**Hand-over note: parcel drop box for home delivery**

The customer sells garden and doorstep goods to householders who are out when the courier calls. They want a freestanding parcel drop box, fixed to the ground beside the front door with its back against the house wall. The courier leaves parcels without a key; the householder collects them through a locked door.

**Quantity and price:** 3,000 a year, at €130 ex works.

**Parcels**
- Boxes up to 300 × 240 × 140 mm and 4.5 kg must go in and drop clear.
- Stacking height for delivered parcels: at least 350 mm. Total contents: 15 kg.

**Security**
- Wherever the delivery opening stands in its travel, no box thicker than 70 mm may be fished back out.
- No fixing may be undone from outside or through the delivery opening.
- The locked door must hold against a 270 N pull at the lock.
- The lock must be a common size that the householder can replace. Two keys.

**Use**
- The courier has one hand free: at most 20 N to open, and it must shut by itself.
- The collection door opens at least 90° and takes a 50 N push on its free edge when fully open.

**Size and site**
- At most 460 wide, 450 deep and 1,150 mm high when shut, with everything that sticks out.
- At most 15 kg empty, so that one installer can carry it.
- Ground fixing: four M8 anchors at 381 mm across and 280 mm front to back. Installers already have the drilling template.
- Outdoors, inland: rain, frost, and puddles 10 mm deep round the foot. Parcels must stay dry.

**Maker:** a sheet-metal shop. There is no money for press tools the size of a panel, and two fitters do all the assembly.

## Design

**What the brief comes down to**

The largest box has a section of 240 × 140 when its 300 side lies across the cabinet. Its diagonal is √(240² + 140²) = 278 mm, so the way down must be wider than that. The same way down must never leave more than 70 mm open to a thief. These two demands settle the layout. The loads are 44 N from a parcel, 147 N on the floor, 270 N at the lock and 50 N on the open door.

**1. A tilting hopper with a separate, linked baffle**

- *Fixed deflector plates* lose at once: a passage that lets a 140 mm box down also lets it back up.
- *A rigid hopper whose own tray bars the shaft* is simpler. With the flap 30° open, a tray that hangs at 75° still stands 45° below the horizontal. It leaves 1 − cos 45° = 0.29 of the shaft open, about 100 mm on a 345 mm shaft. By then the mouth is about as wide. A deeper cabinet, up to the limit, only makes the gap larger.
- *A baffle hung at the rear and pulled up by the hopper* can move faster than the flap. I choose this.

The householder collects through a front door below the hopper, because the back stands against a wall.

**2. Closing the shaft before the mouth opens**

The flap turns 70° about pins near its lower edge. Two rods, 287 mm between holes, join the hopper's cheeks to the baffle, 380 mm below the baffle's pivot. When shut, the rods lie 20° off the baffle, so it starts at twice the flap's speed. A 50 mm deep hood behind the grip keeps the mouth narrow meanwhile. The narrower of mouth and throat peaks at an estimated 60 mm, near 23°.

At full swing the baffle has turned 57° and moves only a tenth as fast as the flap. A parcel at its free end therefore pulls the flap shut with just 44 N × 0.34 m × 0.095 = 1.4 Nm.

**3. A shaft that lets the box fall**

The baffle hangs with its face at 351 mm from the front, and the rail's rear lip stands at 33. That leaves 318 mm for the 278 mm diagonal. The tray slopes at 75°, too steep for a parcel to rest on. The baffle's lower edge hangs 446 mm above ground over a floor at 18.5, so the stack may be 427 mm high.

**4. Shutting without a hand**

The weight of hopper and baffle closes the flap near its shut position, and two extension springs take over further out. Each has 1 mm wire and is stretched from 139 to 290 mm, for about 11 N. The greatest closing moment, at full swing, is an estimated 2.6 Nm, or 2.6 / 0.33 = 8 N at the grip. Rubber buffers stop hood, baffle and cheeks.

**5. One sheet for all panels**

Panels are 0.61 mm stainless 430, powder coated. Plain steel would rust at scratches and cut edges; 304 costs more for its nickel, so with this price target I keep it out of the panels. About 2.6 m² of sheet weighs 2.6 × 0.61 × 7.7 = 12.2 kg, and fittings bring the box to about 13.4 kg uncoated. On a box meant to resist thieves I would rather have 0.76 mm, as 0.61 has only (0.61/0.76)³ = 52 % of its bending stiffness. But 0.76 adds 3 kg, and 16.4 kg is more than the 15 that one installer may carry. Ribs therefore back the strike and prop the floor, and a hat section stiffens the door; tests will show whether 0.61 mm needs more.

**6. Panels bolted from inside**

A fully welded cabinet would have to be coated whole, with the linkage threaded in afterwards. I bolt coated panels together on M4 weld studs instead. Apart from the lock's, the outer skins have no fixing holes. The six nuts within reach of the hopper are shear nuts.

A stud's flange and thread run-out take up to 2.1 mm. Sheet and an ordinary M6 washer at its lower limit make only 0.61 + 1.4 = 2.01 mm, and the nut would run out of thread before it clamps. The washers are therefore 2 mm thick, which makes 2.61 mm.

**7. A floor above the puddles**

The floor is folded from one sheet, with its top at 18.5 mm. At each anchor a tube fills the space between floor and wall flange, so the bolt clamps both without crushing the floor. Slots at the front let water out. The roof laps over the walls by its 18 mm rim.

**8. Door, lock and stay**

A standard 19 × 16 mm quarter-turn cam lock fits the replacement rule. A hat-section stiffener backs it, and a tube bush lets its nut clamp solid metal. The cam, 3.42 mm steel, overlaps the strike by 11 mm. A rib from the strike along the wall keeps a pull from twisting the post.

A stay under the rail slides in a track on the door and stops it at 100°. There it acts 83 mm from the door's pivot, so the 50 N push becomes 50 × 354 / 83 = 213 N in the stay.

**Making, at 3,000 a year**

- Panels: laser cut and folded on a press brake, with no panel dies. Corners stay open and one bend radius serves all.
- Hopper, door stiffener, header, ribs and brackets: welded before coating, which would insulate the joints.
- Rods, stay and cam: laser cut. Rods are polished and not coated, to keep their pivot play.
- Spacers: turned brass. Feet and lock bush: sawn stainless tube.
- Springs: coiled from stainless 301.
- Bought: lock, five spring hinges, collared pin, eight buffers, nylon washers, rivets and fasteners.

**Assembly, for two fitters**

1. Weld the groups and coat them. Fit rivet nuts, buffers and lock; put the stay on the rail.
2. Join hopper and baffle with rods, spacers and semi-tubular rivets. Roll the rivets to a set height, so that the rods swing freely.
3. Lay the left side down and set the base on its studs.
4. Stand the door on its lower pin, fit the rail over the upper one and screw it to the left side. Connect the stay and fit the cam.
5. Set the hopper's and baffle's pins in their holes, then add the right side, screw the rail to it, and nut both walls to the floor's edges.
6. Nut the rear panel from inside, hook in the springs and squeeze their hooks shut with long pliers.
7. Put on the roof and nut it through the open flap.

**Check against the brief**

- Envelope: met, 410 × 405 × 1,030 mm with the knob, against 460 × 450 × 1,150.
- Mass: about 14 kg against 15, as 0.08 mm of powder on 5.2 m² adds 5.2 × 0.08 × 1.5 = 0.6 kg; the first box is to be weighed.
- Largest parcel: 278 mm diagonal in a 318 mm shaft; the drop is to be tested. Its 300 side must lie across the box, or it can hang. A sign on the flap must tell the courier so, which isn't in the model yet, and the buyer must be asked whether that limit will do.
- Stacking height: met, 427 mm against 350.
- Contents of 15 kg: to be tested.
- Fishing: 60 mm by estimate, to be tested. A thin tool or a flat packet can still pass.
- Fixings: met from outside. Through the delivery opening **missed** for the two closing springs, whose hooks a hand can reach past the open flap; the nuts and screws below the baffle are to be tested with thin tools. The springs' hooks are squeezed shut once they are in, so that they can't simply be slipped off, but pliers may still open 1 mm wire; that is to be tried. The hooks must get covers, or give way to eyes riveted to rods and brackets.
- Pull of 270 N at the lock: to be tested.
- Replaceable lock: met, a common 19 × 16 size; two keys are packed.
- Opening force: about 8 N by estimate, to be tested.
- Self-closing: to be tested when empty. Safe closing is **missed**: the empty flap shuts unbraked, with up to an estimated 1.6 J, enough to hurt fingers. A one-way damper must slow it and still let it shut, in frost too; its force, stroke and place have to be worked out. Self-closing is **missed** with a parcel left lying on the flap, which can hold it open: 44 N needs a lever of only 2.6 / 44 = 0.06 m. The flap must stop at a steeper angle, from which parcels slide onto the baffle, and its springs, then stretched less, must be matched to that. The angle is to be tested both empty and with the largest box, as it narrows the mouth.
- Door angle: met, 100° against 90°. The 50 N push is to be tested; the upper pin has only 3.3 mm of metal in front of it, where its pad meets the door's skin.
- Anchors: met, Ø10 holes at 381 × 280 mm.
- Puddles: met, the floor's underside is 17.9 mm up. Rain and frost: to be tested, as there are no gaskets.
- Two fitters: not shown. At some 1,700 hours a year each, they have 2 × 1,700 / 3,000 = 1.1 fitter-hours a box; a trial build must be timed.
- Price: not costed; material, bought parts, coating and labour must be added up against the €130. Grade 430, a single panel gauge, no panel dies and bought lock and hinges serve it.

The model that follows has neither the damper, nor the steeper stop with its matched springs, nor the secured spring hooks, nor the courier's sign, and each of them holds up its release.

design.py (build123d, millimetres) builds the pieces and their assembly, and ends with product, the parts list, where each made piece names the folder of its shop programs. Its other words: bodies: what moves as one, the first standing still; joins: how the copies of a body hold; joints: a tree, each at 0 in the pose drawn; after: joints that move first; holds_by: the pair that keeps a setting, or hand, or load; stops: copies that meet at the end of a range; loops: pins that close a linkage; springs: their two ends; order: each copy with the way it comes from, and how far; show: about six seconds of the product at work; set: formed after fitting; along: threaded on before the wire is fixed; carries: the load of its use; yearly: how many are made in a year; spec: the ratings, loads, sizes and flows of such a product. Part 1 of 2:

FILE: design.py
"""Parcel drop box: a sheet cabinet with a tilting hopper, a linked anti-reach baffle and a locking door."""
from math import sqrt

from build123d import *


X, Y, Z = Vector(1, 0, 0), Vector(0, 1, 0), Vector(0, 0, 1)
SIDES = (-1, 1)

# Cabinet; its front face is y = 0
WIDTH, DEPTH, HEIGHT = 410, 380, 1030
T = 0.61  # panel sheet and its inside bend radius
BEND = 2 * T  # outside bend radius
EAVE, RIM = 1.5, 18
RETURN = 10  # turned-in edges
OPENING, GAP = 370, 3
RAIL_Z, RAIL_H = 560, 98
POST_D, PANEL_D = 13, 20  # depth of posts, sill and rail; of the flap's sides and the door's lower flange
FLANGE, LIP = 15, 14  # fixing flanges; stop lips and stiffening edges
WALL, JAMB = WIDTH / 2 - EAVE, OPENING / 2
SILL = WALL - JAMB  # as high as the posts are wide; the floor lies level with its top
BACK = DEPTH - 2 * EAVE - T  # inner face of the rear panel
EDGE = JAMB - GAP  # half the width of flap and door

# Fixings
FIX_X = WALL - 8
STUD_YS = (70, BACK - 70)
ROOF_STUDS = [(s * FIX_X, y) for s in SIDES for y in STUD_YS]  # x, y
WALL_STUDS = [(y, (T + SILL) / 2) for y in STUD_YS]  # y, z, under the floor
REAR_STUDS = [(s * FIX_X, HEIGHT / 2 + 300 * n) for n in (-1.5, -0.5, 0.5, 1.5) for s in SIDES]  # x, z
STUD_HOLE, SCREW_HOLE, NUT_HOLE = 7, 4.5, 6  # for M4 studs, with play for the bends; for M4 screws and rivet nuts
STUD_FLANGE, STUD_PITCH = 1.4, 0.7  # ISO 13918 PT M4: its flange at the highest; the thread begins a pitch beyond
STUD_WASHER_T = 2  # with an M6 bore it passes that flange, and keeps the nut off it and off the thread's end; ISO 7089 is too thin
RAIL_SCREWS = [(POST_D / 2, RAIL_H / 2 + dz) for dz in (-20, 20)]  # y, z on the rail
PLAY = 0.6  # where cut and bent edges meet
ANCHOR_HOLE, ANCHOR_TAB, ANCHOR_X, ANCHOR_PITCH = 10, 22, WALL - 13, 280  # M8 ground anchors clamp base and walls together
ANCHORS = [(s * ANCHOR_X, (BACK + n * ANCHOR_PITCH) / 2) for s in SIDES for n in SIDES]
FOOT_D, FOOT_WALL = 15.875, 2.1  # 5/8 inch tube under the floor at each anchor
DRAIN_L, DRAIN_W, DRAIN_Y, DRAIN_PITCH = 60, 4, 17, 80  # slots in the floor, under the door's inner edge
BUFFER_D, BUFFER_H, BUFFER_HOLE, BUFFER_IN = 8, 13.5, 4, 9

# Pivots: spring hinges with a 6 mm pin, and a collared pin on top of the door
PIN, PIN_HOLE = 6, 6.5
PIN_IN, PIN_UP = 7, 10  # axis behind a panel's face, and from the edge of flap and baffle
LEAF_L, LEAF_W, LEAF_T, PIN_OUT = 62.5, 26.4, 2, 15
LEAF_IN = LEAF_L / 2 + BEND + 0.5  # middle of a leaf from its panel's edge
COLLAR, SHIM = 2, 2  # collar of that pin, and the side washers
PIN_EDGE = 1.5 * PIN  # from that pin's axis to the free edges of its pad on the track
PAD_BEVEL, PAD_ANGLE = 0.8, 45  # on the pad's front edge, to clear the door's bend

# Hopper; its sizes are y, z from its pivot
FLAP_AT = Vector(0, PIN_IN, RAIL_Z + RAIL_H + GAP + PIN_UP)
FLAP_TOP = HEIGHT - RIM - GAP - FLAP_AT.Z
GRIP_H, GRIP_D, GRIP_LIP, GRIP_R = 73, 25, 15, 10
HEM = 5  # behind the finger lip and along the cheeks
SWING = 70
TRAY_ROOT, TRAY_L, TRAY_SLOPE = Vector(T - PIN_IN, 70), 115, 75  # so steep that no parcel stands on it
TRAY_WAY = Vector(1, 0).rotate(Axis.Z, -TRAY_SLOPE)
HOOD_AT, HOOD_D = Vector(GRIP_D - PIN_IN, FLAP_TOP - 6), 50  # its upper front edge, and its depth
CHEEK_X = EDGE - T  # outer face of the cheeks
HEADER_Y, HEADER_H, HEADER_W = GRIP_D + HOOD_D + BUFFER_H, 41, 340
HEADER_BUFFERS = [(s * 150, 7 - HEADER_H) for s in SIDES]  # x, z on the header
# The open stop, as it stands at full swing: a flange on each cheek, whose buffer meets the inside of the post.
STOP_FACE, STOP_W, STOP_FROM, STOP_TO = T + BUFFER_H - PIN_IN, 17, 60, 235
STOP_BUFFER = Vector(CHEEK_X + 11, STOP_TO - 20)  # x, z

BOLT_OPEN, ROCKER = Vector(22, 260), 380  # the cheek's rivet at full swing, and the baffle's from its pivot
BAFFLE_AT, BAFFLE_L = Vector(0, BACK - 18, 850), 400
LINK_W, LINK_T = 16, 1.9  # brackets, strike, stay and track are of the same sheet
SPACER_D, SPACER_L, SHOULDER_D, SHOULDER_L, BOLT_HOLE = 10, 5, 8, 2.3, 5.3
WASHER_T, WIDE_D, WIDE_T, PAD_D = 1, 15, 1.2, 25  # M5 washers: ISO 7089, DIN 9021, and the penny washer that backs a cheek's tip
RIVET_GRIP = WIDE_T + T + SPACER_L + SHOULDER_L + WASHER_T
RIVET_D, RIVET_L, RIVET_HEAD_D, RIVET_HEAD_H, RIVET_BORE, RIVET_HOLLOW = 5, 14, 10, 2.5, 3.5, 5  # semi-tubular, DIN 6791
ROLL_D, ROLL_H = 8, 1.2  # its end as rolled over
TIP = BOLT_OPEN.rotate(Axis.Z, -SWING)
CHEEK_BOLT = FLAP_AT + (0, TIP.X, TIP.Y)
BAFFLE_BOLT = BAFFLE_AT - (0, 0, ROCKER)
LINK = BAFFLE_BOLT - CHEEK_BOLT
LINK_X = CHEEK_X + SPACER_L + SHOULDER_L / 2  # middle plane of a rod
BAFFLE_X = CHEEK_X + SPACER_L - WIDE_T  # half its width
BAFFLE_LIP = BACK - GAP - BUFFER_H - BAFFLE_AT.Y  # rear face of the lip at its free edge
BAFFLE_BUFFERS = [(s * 150, PIN_UP - BAFFLE_L - 7) for s in SIDES]  # x, z on that lip

# Closing springs, each hooked from a lug on a rod to the ear of a bracket
SPRING_D, SPRING_WIRE, SPRING_COILS, SPRING_FREE = 11, 1, 120, 139
HOOK_HOLE, HOOK_IN = 3, 4  # a hook's hole, and its middle from the edge
ROD_HOOK, EAR_HOOK = Vector(-80, 20), 18  # from the middle of the rod; in front of the baffle's pivot
SPRING_FROM = CHEEK_BOLT + LINK / 2 + LINK.normalized() * ROD_HOOK.X + X.cross(LINK).normalized() * ROD_HOOK.Y
SPRING_TO = BAFFLE_AT - EAR_HOOK * Y
SPRING_L = (SPRING_TO - SPRING_FROM).length

# Door and lock
DOOR_Z, DOOR_H = SILL + GAP, RAIL_Z - SILL - 2 * GAP
DOOR_D, DOOR_PIVOT, DOOR_SWING = 11.5, Vector(EDGE - 10, PIN_IN), 100
STOP_Y = POST_D + T  # face of the door's stop lip; its buffers are squeezed 0.5, and 0.3 more by the coat
RIB_W, RIB_H, BUSH_D, BUSH_WALL = 28, 8, 25.4, 2.1  # inside the door's stiffener, and the lock's bush in it
STRIKE_H, WALL_RIB_W = 40, 24
LOCK_AT = Vector(36 - EDGE, 0, DOOR_Z + DOOR_H / 2)
LOCK_D, LOCK_FLATS, SPINDLE, SQUARE = 19, 16, 12, 8  # standard 19 x 16 cam lock, 8 mm square drive
ROSE_D, ROSE_H, BARREL_D, KNOB_H, WING_SPAN, WING_T, PLUG_D = 30, 5, 21, 26, 52, 10, 16
CAM_L, CAM_W, CAM_T, CAM_RAMP, CAM_ANGLE = 36, 20, 3.42, 6, 20
CAM_Y = STOP_Y + T + LINK_T  # the cam bears on the strike, behind the stop lip

# Door stay: it turns under the rail, and its spacer slides in the door's track to the end of the slot
STAY_L, STAY_Y, TRACK_D = 210, 23, 33
STAY_PIVOT = Vector(DOOR_PIVOT.X - 115, STAY_Y)
STAY_Z = RAIL_Z - WIDE_T - (SHOULDER_L + LINK_T) / 2  # its underside
SLIDER = STAY_PIVOT - STAY_L * X
SWUNG = DOOR_PIVOT + (STAY_PIVOT - DOOR_PIVOT).rotate(Axis.Z, -DOOR_SWING)  # the stay's pivot as the open door has it
SLIDER_END = SWUNG.X - sqrt(STAY_L ** 2 - (SWUNG.Y - STAY_Y) ** 2)

DOOR_BUFFERS = [(BUFFER_IN - JAMB, LOCK_AT.Z + dz) for dz in (-220, 220)]  # x, z
ON_FLOOR = (Align.CENTER, Align.CENTER, Align.MIN)
HANGING = (Align.CENTER, Align.CENTER, Align.MAX)


def strip(plane, path, start, end, t=T):
    """Sheet folded along a path, and lying to its left, from start to end along the plane's normal."""
    skin = [Vector(p) for p in path]
    lefts = [(b - a).normalized().rotate(Axis.Z, 90) for a, b in zip(skin, skin[1:])]
    other = [p + (u + v) * t / (1 + u.dot(v)) for p, u, v in zip(skin, lefts[:1] + lefts, lefts + lefts[-1:])]
    with BuildPart() as folded:
        with BuildSketch(plane.offset(start)) as section:
            Polygon(*skin, *reversed(other), align=None)
            for p, q, u, v in zip(skin[1:], other[1:], lefts, lefts[1:]):
                outside, inside = (p, q) if u.cross(v).Z > 0 else (q, p)
                fillet(section.vertices().sort_by_distance(inside)[0], t)
                fillet(section.vertices().sort_by_distance(outside)[0], 2 * t)
        extrude(amount=end - start)
    return folded.part


def pan(half, bottom, top, depths, face=0):
    """An upright panel with its edges folded back, open at the corners; depths: at the sides, above and below."""
    side, over, under = (face + depth for depth in depths)
    with BuildPart() as panel:
        add(strip(Plane.XY, [(-half, side), (-half, face), (half, face), (half, side)], bottom + BEND, top - BEND))
        add(strip(Plane.YZ, [(over, top), (face, top), (face, bottom), (under, bottom)], BEND - half, half - BEND))
    return panel.part


def hem(plane, length):
    """An edge folded right back about the plane's normal: the sheet runs along +y, and the hem lies on its +x side."""
    with BuildPart() as fold:
        with BuildSketch(plane):
            Circle(BEND)
            Circle(T, mode=Mode.SUBTRACT)
            Rectangle(2 * BEND, BEND, align=(Align.CENTER, Align.MIN), mode=Mode.SUBTRACT)
            with Locations((T, 0)):
                Rectangle(T, HEM - BEND, align=Align.MIN)
        extrude(amount=length / 2, both=True)
    return fold.part


def holes(plane, points, d, reach=WIDTH):
    """Round cutters at the points, reaching so far to either side of the plane."""
    with BuildPart() as punches:
        with BuildSketch(plane):
            with Locations(*points):
                Circle(d / 2)
        extrude(amount=reach, both=True)
    return punches.part


def lock_hole():
    with BuildPart() as punch:
        with BuildSketch(Plane.XZ):
            Circle((LOCK_D + 0.4) / 2)
            Rectangle(LOCK_FLATS + 0.4, ROSE_D, mode=Mode.INTERSECT)
        extrude(amount=POST_D, both=True)
    return punch.part


def sector(r, start, end, depth):
    """A slice of a disc that hangs under z = 0, between two angles."""
    with BuildPart() as piece:
        with BuildSketch(Plane.XZ.rotated((0, 0, start))):
            Rectangle(r, depth, align=(Align.MIN, Align.MAX))
        revolve(revolution_arc=end - start)
    return piece.part


def make_right_side():
    with BuildPart() as side:
        post = [(JAMB, POST_D), (JAMB, 0)]
        add(strip(Plane.XY, [*post, (WALL, 0), (WALL, BACK), (WALL - FLANGE, BACK)], BEND, HEIGHT - T - BEND))
        add(strip(Plane.XY, [*post, (WALL - BEND, 0)], 0, HEIGHT - T))
        add(strip(Plane.XZ, [(WALL - FLANGE, 0), (WALL, 0), (WALL, HEIGHT - T), (WALL - FLANGE, HEIGHT - T)], BEND - BACK, -BEND))
        with Locations(*[(x, y) for x, y in ANCHORS if x > 0]):
            Cylinder(ANCHOR_TAB / 2, T, align=ON_FLOOR)
        add(holes(Plane.XY, ANCHORS, ANCHOR_HOLE, T), mode=Mode.SUBTRACT)
        add(holes(Plane.XY.offset(HEIGHT), ROOF_STUDS, STUD_HOLE, BEND), mode=Mode.SUBTRACT)
        add(holes(Plane.XZ.offset(-BACK), REAR_STUDS, STUD_HOLE, T), mode=Mode.SUBTRACT)
        add(holes(Plane.YZ.offset(JAMB), [(y, RAIL_Z + z) for y, z in RAIL_SCREWS], NUT_HOLE, T), mode=Mode.SUBTRACT)
        add(holes(Plane.YZ.offset(JAMB), [(FLAP_AT.Y, FLAP_AT.Z)], PIN_HOLE, T), mode=Mode.SUBTRACT)
    return side.part


def make_left_side():
    """The right side's mirror image, with the lip that carries the door's buffers and the strike."""
    with BuildPart() as side:
        add(mirror(make_right_side(), Plane.YZ, mode=Mode.PRIVATE))
        add(strip(Plane.XY, [(-JAMB, POST_D / 2), (-JAMB, STOP_Y), (LIP - JAMB, STOP_Y)], DOOR_Z + PANEL_D, RAIL_Z - 2 * GAP))
        add(holes(Plane.XZ.offset(-STOP_Y), DOOR_BUFFERS, BUFFER_HOLE, T), mode=Mode.SUBTRACT)
    return side.part


def make_strike():
    """It lies behind the stop lip, and reaches across the post to the wall rib."""
    with BuildPart() as strike:
        with BuildSketch():
            RectangleRounded(WALL - T - JAMB + LIP, STRIKE_H, 2, align=(Align.MIN, Align.CENTER))
        extrude(amount=LINK_T)
    return strike.part


def make_wall_rib():
    """A channel along the left wall, as deep as the post is wide: it keeps a pull on the lock from twisting the post. A second props the floor."""
    half, depth = WALL_RIB_W / 2, WALL - T - JAMB
    return strip(Plane.XY, [(depth, half), (0, half), (0, -half), (depth, -half)], 0, BACK - CAM_Y - FLANGE)


def make_base():
    """A raised floor with its four edges folded down; the front one is the sill."""
    front, rear, half = POST_D + PLAY, BACK - T - PLAY, WALL - T
    with BuildPart() as base:
        add(strip(Plane.YZ, [(front, SILL), (0, SILL), (0, 0), (RETURN, 0)], PLAY - JAMB, JAMB - PLAY))
        add(strip(Plane.YZ, [(rear, BEND), (rear, SILL), (front, SILL)], BEND - half, half - BEND))
        add(strip(Plane.XZ, [(half, BEND), (half, SILL), (-half, SILL), (-half, BEND)], BEND - rear, -front))
        add(holes(Plane.YZ, WALL_STUDS, STUD_HOLE), mode=Mode.SUBTRACT)
        with BuildSketch(Plane.XY.offset(SILL)):
            with Locations(*ANCHORS):
                Circle(ANCHOR_HOLE / 2)
            with Locations(DOOR_PIVOT):
                Circle(PIN_HOLE / 2)
            with Locations((0, DRAIN_Y)), GridLocations(DRAIN_PITCH, 0, 4, 1):
                SlotOverall(DRAIN_L, DRAIN_W)
        extrude(amount=-T, mode=Mode.SUBTRACT)
    return base.part


def make_foot():
    """It stands on the wall's flange, so that an anchor clamps floor and wall to the ground."""
    return make_washer(FOOT_D - 2 * FOOT_WALL, FOOT_D, SILL - 2 * T)


def make_rear_panel():
    """It has no hole: its studs are nutted from inside."""
    with BuildPart() as rear:
        add(strip(Plane.YZ, [(BACK + T - RETURN, 0), (BACK + T, 0), (BACK + T, HEIGHT - T), (BACK + T - RETURN, HEIGHT - T)], -JAMB, JAMB))
        add(strip(Plane.YZ, [(BACK + T, BEND), (BACK + T, HEIGHT - T - BEND)], BEND - WALL, WALL - BEND))
    return rear.part


def make_roof():
    """A cap over the walls; between the posts its rim is turned in, so that no hand meets a raw edge."""
    front, rear, half = -EAVE, DEPTH - EAVE, WIDTH / 2
    with BuildPart() as roof:
        add(strip(Plane.XZ, [(half, -RIM), (half, 0), (-half, 0), (-half, -RIM)], BEND - rear, -front - BEND))
        add(strip(Plane.YZ, [(rear, -RIM), (rear, 0), (front, 0), (front, -RIM)], BEND - half, half - BEND))
        with Locations((0, front, -RIM)):  # leaves a bend relief at each end of the return
            Box(OPENING, 2 * BEND, BEND + T, align=ON_FLOOR, mode=Mode.SUBTRACT)
        add(strip(Plane.YZ, [(front, -BEND), (front, -RIM), (front + RETURN, -RIM)], 1 - JAMB, JAMB - 1))
    return roof.part


def make_header():
    """A channel under the roof: the hood shuts against its buffers."""
    with BuildPart() as header:
        add(strip(Plane.YZ, [(LIP, -T), (0, -T), (0, -HEADER_H), (RETURN, -HEADER_H)], -HEADER_W / 2, HEADER_W / 2))
        add(holes(Plane.XZ, HEADER_BUFFERS, BUFFER_HOLE, T), mode=Mode.SUBTRACT)
    return header.part


def make_rail():
    """Its lower flange is wide and lipped, to carry the door stay."""
    with BuildPart() as rail:
        add(pan(JAMB, 0, RAIL_H, (POST_D, POST_D, POST_D)))
        add(strip(Plane.YZ, [(BEND, 0), (TRACK_D, 0), (TRACK_D, 7)], BEND - JAMB, JAMB - BEND))
        add(holes(Plane.YZ, RAIL_SCREWS, SCREW_HOLE), mode=Mode.SUBTRACT)
        add(holes(Plane.XY, [DOOR_PIVOT], PIN_HOLE, T), mode=Mode.SUBTRACT)
        add(holes(Plane.XY, [STAY_PIVOT], BOLT_HOLE, T), mode=Mode.SUBTRACT)
    return rail.part


def make_flap():
    """At the top the face slopes in, rises, comes forward again and hangs down as the hemmed finger lip."""
    face, rear, grip = -PIN_IN, PANEL_D - PIN_IN, GRIP_D - PIN_IN - T
    foot, lip = FLAP_TOP - GRIP_H, FLAP_TOP - GRIP_LIP + BEND
    with BuildPart() as flap:
        add(strip(Plane.YZ, [(face + T, lip), (face + T, FLAP_TOP - T), (grip, FLAP_TOP - T),
                             (grip, foot + GRIP_D), (face, foot), (face, -PIN_UP), (face + LIP, -PIN_UP)], BEND - EDGE, EDGE - BEND))
        fillet(flap.edges().filter_by(Axis.Y).filter_by_position(Axis.Z, lip - T, lip + T), GRIP_R)
        add(hem(Plane.YZ.shift_origin((0, face + BEND, lip)), 2 * (EDGE - BEND - GRIP_R)))  # between the rounded corners
        add(strip(Plane.XY, [(-EDGE, rear), (-EDGE, face), (EDGE, face), (EDGE, rear)], BEND - PIN_UP, foot - BEND))
        add(holes(Plane.YZ, [(0, 0)], PIN_HOLE), mode=Mode.SUBTRACT)
    return flap.part


def make_hood():
    """A pan behind the grip, which it ties to the cheeks. It keeps the mouth narrow until the baffle is up."""
    return pan(CHEEK_X - T, 0, HOOD_D, (LIP, LIP, GRIP_LIP + RETURN))


def make_tray():
    """The chute: it starts on the flap above the hinges, so that it also covers their release ends."""
    half = CHEEK_X - T
    root, end = TRAY_ROOT, TRAY_ROOT + TRAY_WAY * TRAY_L
    slope = Plane((0, root.X, root.Y), x_dir=(-1, 0, 0), z_dir=(0, TRAY_WAY.X, TRAY_WAY.Y))
    with BuildPart() as tray:
        add(strip(Plane.YZ, [root + (0, LIP), root, end, end + TRAY_WAY.rotate(Axis.Z, -90) * 8], BEND - half, half - BEND))
        add(strip(slope, [(-half, LIP), (-half, 0), (half, 0), (half, LIP)], LIP, TRAY_L - BEND))
    return tray.part


def make_right_cheek():
    """It runs the flap's whole height, with a hem on the edge that hands pass and the stop flange on the other."""
    front, foot = BEND + 0.5 - PIN_IN, FLAP_TOP - GRIP_H
    heel, toe = (TRAY_ROOT + TRAY_WAY * run for run in (2, TRAY_L))
    rear_edge = [(STOP_FACE, STOP_FROM), (STOP_FACE, STOP_TO - 10), BOLT_OPEN + (15, -12), BOLT_OPEN + (15, 22)]
    rear_edge = [Vector(p).rotate(Axis.Z, -SWING) for p in rear_edge]
    top, nose = HOOD_AT + (HOOD_D, 0), rear_edge[-1]
    plane = Plane.YZ.offset(CHEEK_X - T)
    with BuildPart() as cheek:
        with BuildSketch(plane):
            with BuildLine():
                FilletPolyline((front, heel.Y), toe, toe + TRAY_WAY.rotate(Axis.Z, 90) * (LIP + 4), *rear_edge, top, HOOD_AT + (1, 0),
                               (HOOD_AT.X + 1, foot + GRIP_D - 2), (front, foot - 3), radius=[2, 5, 10, 2, 2, 15, 15, 10, 2, 2, 2], close=True)
            make_face()
            with Locations(TIP):
                Circle(BOLT_HOLE / 2, mode=Mode.SUBTRACT)
        extrude(amount=T)
        middle = (top + nose) / 2
        add(hem(Plane((CHEEK_X - BEND, middle.X, middle.Y), x_dir=-X, z_dir=(0, top.X - nose.X, top.Y - nose.Y)), (top - nose).length - 70))
        with Locations(Rot(X=-SWING)):
            with Locations((CHEEK_X, STOP_FACE - BEND, (STOP_FROM + STOP_TO) / 2)):  # leaves a bend relief at each end of the flange
                Box(2 * BEND, STOP_W, STOP_TO - STOP_FROM + 2 * BEND, align=(Align.CENTER, Align.MIN, Align.CENTER), mode=Mode.SUBTRACT)
            add(strip(Plane.XY, [(CHEEK_X, 0), (CHEEK_X, STOP_FACE), (CHEEK_X + STOP_W, STOP_FACE)], STOP_FROM, STOP_TO))
            add(holes(Plane.XZ.offset(-STOP_FACE), [STOP_BUFFER], BUFFER_HOLE, T), mode=Mode.SUBTRACT)
    return cheek.part


def make_left_cheek():
    return mirror(make_right_cheek(), Plane.YZ)


def make_baffle():
    """Its free edge is joggled back, for the buffers that catch it on the rear panel when the flap is let go."""
    face, rear, lip, bottom = -PIN_IN, FLANGE - PIN_IN, BAFFLE_LIP - T, PIN_UP - BAFFLE_L
    with BuildPart() as baffle:
        add(strip(Plane.XY, [(-BAFFLE_X, rear), (-BAFFLE_X, face), (BAFFLE_X, face), (BAFFLE_X, rear)], bottom + BEND, PIN_UP - BEND))
        add(strip(Plane.YZ, [(rear, PIN_UP), (face, PIN_UP), (face, bottom), (lip, bottom), (lip, bottom - LIP)], BEND - BAFFLE_X, BAFFLE_X - BEND))
        add(holes(Plane.YZ, [(0, 0)], PIN_HOLE), mode=Mode.SUBTRACT)
        add(holes(Plane.YZ, [(0, -ROCKER)], BOLT_HOLE), mode=Mode.SUBTRACT)
        add(holes(Plane.XZ, BAFFLE_BUFFERS, BUFFER_HOLE), mode=Mode.SUBTRACT)
    return baffle.part


def make_bracket():
    """An angle on the side's rear flange; its origin is where the baffle's pin enters the ear."""
    foot = BACK - T - BAFFLE_AT.Y
    with BuildPart() as bracket:
        add(strip(Plane.XY, [(WALL - BAFFLE_X - GAP - BEND, foot), (0, foot), (0, -EAR_HOOK - HOOK_IN)], -15, 15, LINK_T))
        fillet(bracket.edges().filter_by(Axis.X).group_by(Axis.Y)[0], 14)
        add(holes(Plane.YZ, [(0, 0)], PIN_HOLE), mode=Mode.SUBTRACT)
        add(holes(Plane.YZ, [(-EAR_HOOK, 0)], HOOK_HOLE), mode=Mode.SUBTRACT)
    return bracket.part

def make_link_rod():
    with BuildPart() as rod:
        with BuildSketch():
            with Locations(ROD_HOOK):  # the lug, which keeps the spring's coils off the rod
                Circle(HOOK_IN)
                Rectangle(2 * HOOK_IN, ROD_HOOK.Y, align=(Align.CENTER, Align.MAX))
                Circle(HOOK_HOLE / 2, mode=Mode.SUBTRACT)
            SlotCenterToCenter(LINK.length, LINK_W)
            with GridLocations(LINK.length, 0, 2, 1):
                Circle((SHOULDER_D + 0.3) / 2, mode=Mode.SUBTRACT)
        extrude(amount=LINK_T)
    return rod.part


def make_spring():
    """An extension spring between the edges that it is hooked over; coils and hooks are drawn as a tube"""
    return make_washer(SPRING_D - 2 * SPRING_WIRE, SPRING_D, SPRING_L)

def make_spacer():
    """A rivet or screw clamps it tight, and a link rod or the stay runs free on its shoulder."""
    with BuildPart() as spacer:
        Cylinder(SPACER_D / 2, SPACER_L, align=ON_FLOOR)
        Cylinder(SHOULDER_D / 2, SPACER_L + SHOULDER_L, align=ON_FLOOR)
        Hole(BOLT_HOLE / 2)
    return spacer.part


def make_door():
    with BuildPart() as door:
        add(pan(EDGE, -DOOR_H / 2, DOOR_H / 2, (DOOR_D, POST_D, PANEL_D)))
        add(holes(Plane.XY, [DOOR_PIVOT], PIN_HOLE, HEIGHT), mode=Mode.SUBTRACT)
        with Locations((LOCK_AT.X, 0)):
            add(lock_hole(), mode=Mode.SUBTRACT)
    return door.part


def make_stiffener():
    """A hat section from the door's lower flange to the track: with the door's skin it makes a tube, which holds the lock upright."""
    web, foot = RIB_W / 2, RIB_W / 2 + 10
    bottom, top = T - DOOR_H / 2, DOOR_H / 2 - T - LINK_T
    with BuildPart() as stiffener:
        add(strip(Plane.XY, [(-foot, 0), (-web, 0), (-web, RIB_H), (web, RIB_H), (web, 0), (foot, 0)], bottom, top))
        with Locations((0, 0, bottom), (0, 0, top)):  # these notches clear the door's bend, and drain the tube
            Box(2 * foot, 2 * BEND, 2 * BEND, mode=Mode.SUBTRACT)
        add(lock_hole(), mode=Mode.SUBTRACT)
    return stiffener.part


def make_lock_bush():
    """It fills the stiffener, so that the lock's nut clamps solid metal."""
    return make_washer(BUSH_D - 2 * BUSH_WALL, BUSH_D, RIB_H)


def make_stay_track():
    """A strip under the door's upper flange. Its tail widens to a pad for the collared pin, which fills the door's corner up to the skin."""
    left, slot = SLIDER.X - 15, SPACER_D + PLAY
    neck, pad, tail = (DOOR_PIVOT.X + n * PIN_EDGE for n in (-2, -1, 1))
    rear = DOOR_PIVOT.Y + PIN_EDGE
    with BuildPart() as track:
        with BuildSketch():
            with BuildLine():
                FilletPolyline((left, 2), (neck, 2), (pad, T), (tail, T), (tail, rear), (pad, rear), (neck, POST_D),
                               (SLIDER_END + 25, POST_D), (SLIDER_END + 10, TRACK_D), (left, TRACK_D), radius=3, close=True)
            make_face()
            with BuildLine(mode=Mode.PRIVATE) as run:
                Line((SLIDER.X - 3, STAY_Y), (SLIDER_END - PLAY / 2, STAY_Y))
            SlotArc(run.edge(), slot, mode=Mode.SUBTRACT)
            with Locations(DOOR_PIVOT):
                Circle((PIN + 0.2) / 2, mode=Mode.SUBTRACT)
        extrude(amount=-LINK_T)
        with Locations(Pos(DOOR_PIVOT.X, T, -PAD_BEVEL) * Rot(X=PAD_ANGLE)):
            Box(4 * PIN_EDGE, 2 * LINK_T, LINK_T, align=ON_FLOOR, mode=Mode.SUBTRACT)
    return track.part


def make_stay():
    with BuildPart() as stay:
        with BuildSketch():
            with Locations((-STAY_L / 2, 0)):
                SlotCenterToCenter(STAY_L, LINK_W)
            Circle((SHOULDER_D + 0.3) / 2, mode=Mode.SUBTRACT)
            with Locations((-STAY_L, 0)):
                Circle(5 / 2, mode=Mode.SUBTRACT)  # for an M5 self-clinching stud
        extrude(amount=LINK_T)
    return stay.part


def make_cam():
    """Its leading edge is ramped, to draw the door onto the buffers."""
    with BuildPart() as cam:
        with BuildSketch():
            with Locations(((CAM_W / 2 - CAM_L) / 2, 0)):
                RectangleRounded(CAM_L + CAM_W / 2, CAM_W, 3)
            Rectangle(SQUARE + 0.2, SQUARE + 0.2, mode=Mode.SUBTRACT)
        extrude(amount=-CAM_T)
        with Locations(Pos(0, CAM_RAMP - CAM_W / 2) * Rot(X=CAM_ANGLE)):
            Box(3 * CAM_L, CAM_W, CAM_T, align=ON_FLOOR, mode=Mode.SUBTRACT)
    return cam.part


# Bought parts, of which only the outsides and the lock's stop are drawn
# The lock's origin is on the door's face, with z toward the user.
def make_lock_housing():
    with BuildPart() as housing:
        with BuildSketch():
            Circle(LOCK_D / 2)
            Rectangle(LOCK_FLATS, LOCK_D, mode=Mode.INTERSECT)
        extrude(amount=0.2 - CAM_Y)
        Cylinder(ROSE_D / 2, ROSE_H, align=ON_FLOOR)
        fillet(housing.edges().sort_by(Axis.Z)[-1], 2)
        Cylinder(SPINDLE / 2 + 0.1, 3 * CAM_Y, mode=Mode.SUBTRACT)
        with Locations((0, 0, ROSE_H)):  # the track of the knob's stop lug
            add(sector(9, -90, 30, 3), mode=Mode.SUBTRACT)
    return housing.part


def make_wing_knob():
    foot, tip = ROSE_H + 0.2, WING_SPAN / 2
    with BuildPart() as knob:
        with BuildSketch(Plane.XZ):
            Polygon((-tip, foot), (tip, foot), (tip, KNOB_H / 2), (BARREL_D / 2 - 1, KNOB_H - 2), (1 - BARREL_D / 2, KNOB_H - 2), (-tip, KNOB_H / 2), align=None)
        extrude(amount=WING_T / 2, both=True)
        fillet(knob.edges(), 1)
        with Locations((0, 0, foot)):
            Cylinder(BARREL_D / 2, KNOB_H - foot, align=ON_FLOOR)
            Cylinder(SPINDLE / 2, foot + CAM_Y, align=HANGING)
            add(sector(8.8, 0, 30, 3))
        fillet(knob.edges().sort_by(Axis.Z)[-1], 1)
        with Locations((0, 0, -CAM_Y)):
            Box(SQUARE, SQUARE, CAM_T - 0.3, align=HANGING)
            Cylinder(2.5, 16, mode=Mode.SUBTRACT)
        with Locations((0, 0, KNOB_H)):
            Cylinder(PLUG_D / 2, 12, align=HANGING, mode=Mode.SUBTRACT)
    return knob.part


def make_key_plug():
    with BuildPart() as plug:
        with Locations((0, 0, KNOB_H - 12)):
            Cylinder(PLUG_D / 2, 12.5, align=ON_FLOOR)
        chamfer(plug.edges().sort_by(Axis.Z)[-1], 0.5)
        with Locations((0, 0, KNOB_H)):
            Box(9, 2, 3, mode=Mode.SUBTRACT)  # keyway, only as deep as its dust shutter
    return plug.part


def make_hinge_leaf():
    """A cranked weld-on leaf with two knuckles; the pin lies on z, the panel toward -y."""
    knuckle = PIN / 2 + LEAF_T
    with BuildPart() as leaf:
        with Locations((-knuckle, T - PIN_IN)):
            Box(LEAF_W, LEAF_T, LEAF_L, align=(Align.MIN, Align.MIN, Align.CENTER))
        with Locations((0, 0, LEAF_L / 2 - 8), (0, 0, 8 - LEAF_L / 2)):
            Cylinder(knuckle, 16)
            Box(PIN, PIN_IN - T, 16, align=(Align.CENTER, Align.MAX, Align.CENTER))
        Cylinder(PIN / 2 + 1, LEAF_L)  # the coil spring, drawn as a sleeve
        Cylinder(PIN / 2 + 0.1, LEAF_L, mode=Mode.SUBTRACT)
    return leaf.part


def make_hinge_pin():
    heel = -LEAF_L / 2 - 8.5
    with BuildPart() as pin:
        with BuildLine(Plane.XZ):
            FilletPolyline((0, LEAF_L / 2 + PIN_OUT), (0, heel), (18, heel), radius=PIN)
        with BuildSketch(Plane.XY.offset(LEAF_L / 2 + PIN_OUT)):
            Circle(PIN / 2)
        sweep()
    return pin.part


def make_collared_pin():
    with BuildPart() as pin:
        Cylinder(5, COLLAR, align=ON_FLOOR)
        with Locations((0, 0, COLLAR / 2)):
            Cylinder(PIN / 2, 20)
    return pin.part


def make_buffer():
    with BuildPart() as buffer:
        Cone(BUFFER_D / 2, BUFFER_D / 2 - 0.5, BUFFER_H, align=ON_FLOOR)
        fillet(buffer.edges().sort_by(Axis.Z)[-1], 1)
        Cylinder(BUFFER_HOLE / 2, T, align=HANGING)
        with Locations((0, 0, -T)):
            Cone(1.5, BUFFER_HOLE / 2 + 0.6, 3, align=HANGING)
    return buffer.part


def make_rivet():
    """Only its hollow end is rolled over, to a set height, so that the shank does not swell the spacer's shoulder."""
    with BuildPart() as rivet:
        Cylinder(RIVET_HEAD_D / 2, RIVET_HEAD_H, align=ON_FLOOR)
        fillet(rivet.edges().sort_by(Axis.Z)[-1], 2)
        Cylinder(RIVET_D / 2, RIVET_GRIP, align=HANGING)
        with Locations((0, 0, -RIVET_GRIP)):
            Cylinder(ROLL_D / 2, ROLL_H, align=HANGING)
        with Locations((0, 0, RIVET_HOLLOW - RIVET_L)):
            Cylinder(RIVET_BORE / 2, RIVET_HOLLOW, align=HANGING, mode=Mode.SUBTRACT)
        fillet(rivet.edges().group_by(Axis.Z)[0], 1)
    return rivet.part


def make_clinch_stud():
    with BuildPart() as stud:
        Cylinder(2.5, 20, align=ON_FLOOR)  # its flush head and serrated ring are left off
    return stud.part


def make_stud():
    with BuildPart() as stud:
        Cylinder(2.75, STUD_FLANGE, align=ON_FLOOR)
        Cylinder(2, 8, align=ON_FLOOR)
    return stud.part


def make_rivet_nut():
    with BuildPart() as nut:
        Cylinder(NUT_HOLE / 2 + 0.02, 8, align=ON_FLOOR)  # its flush head is left off
        with Locations((0, 0, T)):
            Cylinder(4, 1, align=ON_FLOOR)  # the bulge that setting raises behind the sheet
        Hole(2)
    return nut.part


def make_shear_nut():
    """The cone that is left once its hexagon has snapped off."""
    with BuildPart() as nut:
        Cone(5, 3, 4.5, align=ON_FLOOR)
        Hole(2)
    return nut.part


def make_nut(d, flats, height, collar=None):
    """collar: diameter, foot and top of a flange or a nylon ring."""
    with BuildPart() as nut:
        with BuildSketch():
            RegularPolygon(flats / 2, 6, major_radius=False)
        extrude(amount=height)
        if collar:
            with Locations((0, 0, collar[1])):
                Cylinder(collar[0] / 2, collar[2] - collar[1], align=ON_FLOOR)
        Hole(d / 2)
    return nut.part


def make_washer(bore, outside, thickness):
    with BuildPart() as washer:
        Cylinder(outside / 2, thickness, align=ON_FLOOR)
        Hole(bore / 2)
    return washer.part


def make_screw(d, length, head_d, head_h):
    with BuildPart() as screw:
        Cylinder(head_d / 2, head_h, align=ON_FLOOR)
        chamfer(screw.edges().sort_by(Axis.Z)[-1], head_h * 0.7)
        Cylinder(d / 2, length, align=HANGING)
        with BuildSketch(Plane.XY.offset(head_h)):
            RegularPolygon(d * 0.3, 6, major_radius=False)
        extrude(amount=-head_h * 0.6, mode=Mode.SUBTRACT)
    return screw.part


def at(point, z_dir, x_dir=None):
    return Plane(point, x_dir=x_dir, z_dir=z_dir).location


if __name__ == "__main__":
    rib, bracket, rod, spacer, spring = make_wall_rib(), make_bracket(), make_link_rod(), make_spacer(), make_spring()
    leaf, pin, buffer, stud, rivet = make_hinge_leaf(), make_hinge_pin(), make_buffer(), make_stud(), make_rivet()
    flange_nut, locknut = make_nut(4, 7, 4.65, (10, 0, 1)), make_nut(5, 8, 4.7, (7.5, 4.7, 6.2))
    washer, wide_washer, shim = make_washer(5.3, 10, WASHER_T), make_washer(5.3, WIDE_D, WIDE_T), make_washer(6.4, 12, SHIM)

    # The last six studs can be reached through the hopper, and get shear nuts.
    studs = ([at((s * (WALL - T), y, z), -s * X) for s in SIDES for y, z in WALL_STUDS]
             + [at((x, BACK, z), -Y) for x, z in REAR_STUDS] + [at((x, y, HEIGHT - T), -Z) for x, y in ROOF_STUDS])
    rail_holes = [at((s * JAMB, y, RAIL_Z + z), s * X) for s in SIDES for y, z in RAIL_SCREWS]
    buffers = ([at((x, STOP_Y, z), -Y) for x, z in DOOR_BUFFERS] + [at((x, HEADER_Y, HEIGHT + z), -Y) for x, z in HEADER_BUFFERS]
               + [Pos(FLAP_AT) * Rot(X=-SWING) * at((s * STOP_BUFFER.X, STOP_FACE, STOP_BUFFER.Y), -Y) for s in SIDES]
               + [at(BAFFLE_AT + (x, BAFFLE_LIP, z), Y) for x, z in BAFFLE_BUFFERS])
    # A spacer stands on the cheek with its body, and faces the baffle with its shoulder.
    cheek_bolts = [at(CHEEK_BOLT + s * CHEEK_X * X, s * X) for s in SIDES]
    baffle_bolts = [at(BAFFLE_BOLT + s * (BAFFLE_X + WIDE_T + SPACER_L + SHOULDER_L) * X, -s * X) for s in SIDES]
    spacer_l = SPACER_L + SHOULDER_L
    link_washers = [(place, spacer_l + WASHER_T) for place in cheek_bolts] + [(place, RIVET_GRIP) for place in baffle_bolts]
    # Each rivet goes in from outside, and is rolled onto a washer.
    rivets = [place * Pos(Z=spacer_l + WASHER_T) for place in cheek_bolts] + [place * Rot(X=180) for place in baffle_bolts]
    stay_bolt = at(STAY_PIVOT + (RAIL_Z - WIDE_T - spacer_l) * Z, Z)
    slider = at(SLIDER + STAY_Z * Z, -Z)
    # Spring hinges: middle of the leaf, the way the pin points, the way the leaf lies
    hinges = ([(FLAP_AT + s * (EDGE - LEAF_IN) * X, s * X, Z) for s in SIDES]
              + [(BAFFLE_AT + s * (BAFFLE_X - LEAF_IN) * X, s * X, -Z) for s in SIDES]
              + [(DOOR_PIVOT + (DOOR_Z + LEAF_IN) * Z, -Z, -X)])  # at the door's foot, as far from the hopper as can be
    lock = at(LOCK_AT, -Y, X)

    assembly = Compound(children=[
        Location() * make_base(),  # Base-1
        Location() * make_left_side(),  # Left side-1
        Location() * make_right_side(),  # Right side-1
        at((T - WALL, CAM_Y, LOCK_AT.Z), -Y, X) * make_strike(),  # Strike-1
        at((T - WALL, CAM_Y, LOCK_AT.Z), Y, X) * rib,  # Wall rib-1
        at((0, DRAIN_Y, SILL - T), Y, -Z) * rib,  # Floor rib-1
        Location() * make_rear_panel(),  # Rear panel-1
        Pos(Z=HEIGHT) * make_roof(),  # Roof-1
        Pos(0, HEADER_Y, HEIGHT) * make_header(),  # Header-1
        *[Pos(x, y, T) * make_foot() for x, y in ANCHORS],  # Foot
        Pos(Z=RAIL_Z) * make_rail(),  # Rail-1
        *[place * stud for place in studs],  # Weld stud
        *[place * Pos(Z=T) * make_washer(6.4, 12, STUD_WASHER_T) for place in studs],  # Stud washer
        *[place * Pos(Z=T + STUD_WASHER_T) * flange_nut for place in studs[:-6]],  # Flange nut
        *[place * Pos(Z=T + STUD_WASHER_T) * make_shear_nut() for place in studs[-6:]],  # Shear nut
        *[place * make_rivet_nut() for place in rail_holes],  # Rivet nut
        *[place * Pos(Z=-T) * Rot(X=180) * make_screw(4, 10, 7.6, 2.2) for place in rail_holes],  # Rail screw
        *[place * buffer for place in buffers],  # Buffer
        Pos(FLAP_AT) * make_flap(),  # Flap-1
        Pos(FLAP_AT) * make_tray(),  # Tray-1
        at(FLAP_AT + (0, HOOD_AT.X, HOOD_AT.Y), Y, X) * make_hood(),  # Hood-1
        Pos(FLAP_AT) * make_left_cheek(),  # Left cheek-1
        Pos(FLAP_AT) * make_right_cheek(),  # Right cheek-1
        Pos(BAFFLE_AT) * make_baffle(),  # Baffle-1
        *[at(BAFFLE_AT + s * (BAFFLE_X + GAP) * X, s * Z, s * X) * bracket for s in SIDES],  # Bracket
        *[at(point, way.cross(Y), way) * leaf for point, _, way in hinges],  # Hinge leaf
        *[at(point, out, way) * pin for point, out, way in hinges],  # Hinge pin
        *[at(axis + s * (half + (GAP - SHIM) / 2) * X, s * X) * shim for axis, half in ((FLAP_AT, EDGE), (BAFFLE_AT, BAFFLE_X)) for s in SIDES],  # Side washer
        *[at(CHEEK_BOLT + LINK / 2 + (s * LINK_X - LINK_T / 2) * X, X, LINK) * rod for s in SIDES],  # Link rod
        *[at(SPRING_FROM + s * LINK_X * X, SPRING_TO - SPRING_FROM) * spring for s in SIDES],  # Spring
        *[place * spacer for place in [*cheek_bolts, *baffle_bolts, stay_bolt, slider]],  # Spacer
        *[place * Pos(Z=-T - WIDE_T) * make_washer(5.3, PAD_D, WIDE_T) for place in cheek_bolts],  # Cheek washer
        *[place * Pos(Z=spacer_l) * wide_washer for place in baffle_bolts],  # Baffle washer
        *[place * Pos(Z=top - WASHER_T) * washer for place, top in link_washers],  # Link washer
        *[place * rivet for place in rivets],  # Link rivet
        Pos(STAY_PIVOT + STAY_Z * Z) * make_stay(),  # Stay-1
        stay_bolt * Rot(X=180) * make_screw(5, 20, 9.5, 2.75),  # Stay screw-1
        slider * Pos(Z=-LINK_T) * make_clinch_stud(),  # Clinch stud-1
        *[place * Pos(Z=spacer_l + z) * wide_washer for place, z in ((stay_bolt, 0), (stay_bolt, WIDE_T + T), (slider, 0))],  # Stay washer
        *[place * Pos(Z=spacer_l + z) * locknut for place, z in ((stay_bolt, 2 * WIDE_T + T), (slider, WIDE_T))],  # Stay nut
        Pos(Z=LOCK_AT.Z) * make_door(),  # Door-1
        Pos(LOCK_AT + T * Y) * make_stiffener(),  # Stiffener-1
        at(LOCK_AT + T * Y, Y) * make_lock_bush(),  # Lock bush-1
        Pos(Z=DOOR_Z + DOOR_H - T) * make_stay_track(),  # Stay track-1
        Pos(DOOR_PIVOT + (DOOR_Z + DOOR_H) * Z) * make_collared_pin(),  # Collared pin-1
        Pos(DOOR_PIVOT + SILL * Z) * make_washer(6.4, 12, GAP),  # Door washer-1
        lock * make_lock_housing(),  # Lock housing-1
        lock * make_wing_knob(),  # Wing knob-1
        lock * make_key_plug(),  # Key plug-1
        lock * Pos(Z=-RIB_H - 2 * T) * Rot(X=180) * make_nut(LOCK_D, 22, 4),  # Lock nut-1
        lock * Pos(Z=-CAM_Y) * make_cam(),  # Cam-1
        lock * Pos(Z=-CAM_Y - CAM_T) * Rot(X=180) * wide_washer,  # Cam washer-1
        lock * Pos(Z=-CAM_Y - CAM_T - WIDE_T) * Rot(X=180) * make_screw(5, 10, 9.5, 2.75),  # Cam screw-1
    ])


def copies(name, *numbers):
    return [f"{name}-{n}" for n in numbers]


def thread(male, d, pitch, start, end):
    return [{"male": male, "d": d, "pitch": pitch, "from": [0, 0, start], "to": [0, 0, end]}]


def put(parts, way, travel=40):
    return {"put": parts, "from": way, "travel": travel}


def hinge(n, inward):
    return {"put": [f"Hinge leaf-{n}", f"Hinge pin-{n}"], "path": [17 * inward, 40 * Y]}


def from_behind(parts, first):
    """Put in through the open rear of the cabinet."""
    return {"put": parts, "path": [*first, 500 * Y]}


def from_above(parts, first):
    """Put in through the open top of the cabinet."""
    return {"put": parts, "path": [*first, 1100 * Z]}


def pivot_set(*numbers):
    names = ("Hinge leaf", "Hinge pin", "Side washer", "Spacer", "Link washer", "Link rivet")
    return [c for name in names for c in copies(name, *numbers)]


STAINLESS = {"material": "stainless steel 304", "finish": "stainless steel"}
LOCK = {"bought": "wing-knob cam lock 19 x 16, quarter turn, keyed"}
HINGE = {"bought": "weld-on spring hinge, 6 mm pin", **STAINLESS}  # its pin can be drawn back against the spring; here it stays out
PANELS = ["Base", "Left side", "Right side", "Strike", "Wall rib", "Rear panel", "Roof", "Header", "Rail",
          "Flap", "Tray", "Hood", "Left cheek", "Right cheek", "Baffle", "Bracket", "Door", "Stiffener", "Stay track"]
CHEEKS, WALLS = ["Left cheek-1", "Right cheek-1"], ["Left side-1", "Right side-1"]

product = {
    "name": "Parcel drop box",
    "yearly": 3000,

    "pieces": {
        **{name: {"folder": name.lower().replace(" ", "_"), "material": "stainless steel 430", "finish": "#cbcbcb paint"} for name in PANELS},
        "Floor rib": {"folder": "wall_rib", "material": "stainless steel 430", "finish": "#cbcbcb paint"},
        "Spring": {"folder": "spring", "material": "stainless spring steel 301", "finish": "stainless steel"},
        "Link rod": {"folder": "link_rod", "material": "stainless steel 430", "finish": "stainless steel"},
        "Stay": {"folder": "stay", "material": "stainless steel 430", "finish": "stainless steel"},
        "Lock bush": {"folder": "lock_bush", "material": "stainless steel 304", "finish": "#cbcbcb paint"},
        "Foot": {"folder": "foot", "material": "stainless steel 304", "finish": "#cbcbcb paint"},
        "Spacer": {"folder": "spacer", "material": "brass C360", "finish": "brass"},
        "Cam": {"folder": "cam", "material": "structural steel S355", "finish": "zinc steel"},
        "Lock housing": {**LOCK, "material": "zinc", "finish": "black paint", "threads": thread(True, LOCK_D, 1, 0, 0.2 - CAM_Y)},
        "Wing knob": {**LOCK, "material": "zinc", "finish": "black paint", "threads": thread(False, 5, 0.8, -CAM_Y - CAM_T + 0.3, 8 - CAM_Y)},

        "Key plug": {**LOCK, "material": "zinc", "finish": "chrome"},
        "Lock nut": {"bought": "cam lock nut M19x1", "finish": "zinc steel", "threads": thread(False, LOCK_D, 1, 0, 4)},  # set with thread lock
        **{name: {"bought": "washer DIN 9021 M5 A2", **STAINLESS} for name in ("Cam washer", "Stay washer", "Baffle washer")},
        "Cheek washer": {"bought": "penny washer 5.3 x 25 x 1.2 A2", **STAINLESS},
        "Cam screw": {"bought": "ISO7380 M5x10", **STAINLESS},  # with a thread-locking patch
        "Hinge leaf": HINGE,
        "Hinge pin": HINGE,
        "Collared pin": {"bought": "collared hinge pin 6 x 20", **STAINLESS},
        "Door washer": {"bought": "nylon washer 6.4 x 12 x 3", "material": "PA6", "finish": "black plastic"},
        "Side washer": {"bought": "nylon washer 6.4 x 12 x 2", "material": "PA6", "finish": "black plastic"},
        "Buffer": {"bought": "push-in rubber buffer 8 x 13.5", "material": "rubber EPDM", "finish": "black rubber"},
        "Clinch stud": {"bought": "STUD M5x20", "material": "stainless steel 420", "finish": "stainless steel"},  # the hardened kind, for stainless sheet
        "Weld stud": {"bought": "weld stud ISO 13918 PT M4x8 A2", **STAINLESS, "threads": thread(True, 4, STUD_PITCH, STUD_FLANGE + STUD_PITCH, 8)},
        "Stud washer": {"bought": "spacer washer 6.4 x 12 x 2 A2", **STAINLESS},
        "Flange nut": {"bought": "serrated flange nut DIN 6923 M4 A2", **STAINLESS, "threads": thread(False, 4, 0.7, 0, 4.65)},
        "Shear nut": {"bought": "shear nut M4 A2, break-off hexagon", **STAINLESS, "threads": thread(False, 4, 0.7, 0, 4.5)},
        "Rivet nut": {"bought": "blind rivet nut M4 A2, knurled, flush head", **STAINLESS, "threads": thread(False, 4, 0.7, 3, 8)},
        "Rail screw": {"bought": "ISO7380 M4x10", **STAINLESS},  # with a thread-locking patch
        "Link rivet": {"bought": f"semi-tubular rivet DIN 6791 {RIVET_D}x{RIVET_L} A2", **STAINLESS, "set": True},
        "Link washer": {"bought": "ISO7089 M5", **STAINLESS},
        "Stay screw": {"bought": "ISO7380 M5x20", **STAINLESS},
        "Stay nut": {"bought": "ISO7040 M5", **STAINLESS},
    },
    "bodies": {
        "cabinet": ["Base-1"],
        "hopper": ["Flap-1", "Tray-1", "Hood-1", *CHEEKS, *copies("Cheek washer", 1, 2), *copies("Buffer", 5, 6), *pivot_set(1, 2)],
        "baffle": ["Baffle-1", *copies("Buffer", 7, 8), *copies("Baffle washer", 1, 2), *pivot_set(3, 4)],
        "left rod": ["Link rod-1"],
        "right rod": ["Link rod-2"],
        "stay": ["Stay-1", "Clinch stud-1", "Spacer-6", "Stay washer-3", "Stay nut-2"],
        "door": ["Door-1", "Stiffener-1", "Lock bush-1", "Stay track-1", "Collared pin-1", "Hinge leaf-5", "Hinge pin-5", "Lock housing-1", "Lock nut-1"],
        "knob": ["Wing knob-1", "Key plug-1", "Cam-1", "Cam washer-1", "Cam screw-1"],
    },
    "joins": [
        # Capacitor-discharge stud welds and spot welds, all made before the powder coat; the spots are not drawn
        *[[f"Weld stud-{n + 1}", panel, "weld"] for n, panel in enumerate(2 * ["Left side-1"] + 2 * ["Right side-1"] + 8 * ["Rear panel-1"] + 4 * ["Roof-1"])],
        *[[f"Hinge leaf-{n + 1}", panel, "weld"] for n, panel in enumerate(2 * ["Flap-1"] + 2 * ["Baffle-1"] + ["Door-1"])],
        *[[cheek, panel, "weld"] for cheek in CHEEKS for panel in ("Flap-1", "Tray-1", "Hood-1")],
        *[[f"Cheek washer-{n + 1}", cheek, "weld"] for n, cheek in enumerate(CHEEKS)],
        *[[f"Bracket-{n + 1}", wall, "weld"] for n, wall in enumerate(WALLS)],
        ["Header-1", "Roof-1", "weld"],
        ["Floor rib-1", "Base-1", "weld"],
        *[[part, "Flap-1", "weld"] for part in ("Tray-1", "Hood-1")],
        *[[part, "Left side-1", "weld"] for part in ("Strike-1", "Wall rib-1")],
        *[[part, "Door-1", "weld"] for part in ("Stiffener-1", "Stay track-1")],
        ["Wall rib-1", "Strike-1", "weld"],
        ["Collared pin-1", "Stay track-1", "weld"],
        *[[foot, "Base-1", "weld"] for foot in copies("Foot", 1, 2, 3, 4)],
        *[[part, "Stiffener-1", "weld"] for part in ("Lock bush-1", "Stay track-1")],
        # The sheet flows into the stud's serrated groove, drawn as a plain press fit
        ["Clinch stud-1", "Stay-1", "press"],
        *[[f"Rivet nut-{n + 1}", WALLS[n // 2], "crimp"] for n in range(4)],
        *[[f"Buffer-{n + 1}", panel, "snap"] for n, panel in enumerate(2 * ["Left side-1"] + 2 * ["Header-1"] + CHEEKS + 2 * ["Baffle-1"])],
    ],
    "joints": [
        # Let go at any angle, the flap is shut by the springs and the baffle's weight.
        {"name": "flap", "type": "hinge", "on": "cabinet", "moves": "hopper", "at": FLAP_AT, "axis": X, "range": [0, SWING]},
        {"name": "baffle", "type": "hinge", "on": "cabinet", "moves": "baffle", "at": BAFFLE_AT, "axis": X},
        {"name": "left rod", "type": "hinge", "on": "hopper", "moves": "left rod", "at": CHEEK_BOLT - LINK_X * X, "axis": X},
        {"name": "right rod", "type": "hinge", "on": "hopper", "moves": "right rod", "at": CHEEK_BOLT + LINK_X * X, "axis": X},
        {"name": "door", "type": "hinge", "on": "cabinet", "moves": "door", "at": DOOR_PIVOT + DOOR_Z * Z, "axis": Z,
         "range": [0, DOOR_SWING], "after": {"lock": 90}},
        {"name": "stay", "type": "hinge", "on": "cabinet", "moves": "stay", "at": STAY_PIVOT + STAY_Z * Z, "axis": Z},
        # The lock's wafers, which keep the knob set until the key is in, are not drawn
        {"name": "lock", "type": "hinge", "on": "door", "moves": "knob", "at": LOCK_AT, "axis": Y, "range": [0, 90],
         "holds_by": ["Wing knob-1", "Lock housing-1"]},
    ],
    "loops": [
        *[{"between": [rod, "baffle"], "at": BAFFLE_BOLT + s * LINK_X * X, "axis": X} for rod, s in zip(("left rod", "right rod"), SIDES)],
        {"between": ["door", "stay"], "type": "slot", "at": SLIDER + (STAY_Z - LINK_T) * Z, "axis": Z, "along": X},
    ],
    "springs": [{"copy": f"Spring-{n + 1}", "from": [rod, SPRING_FROM + s * LINK_X * X], "to": ["cabinet", SPRING_TO + s * LINK_X * X]}
                for n, (rod, s) in enumerate(zip(("left rod", "right rod"), SIDES))],
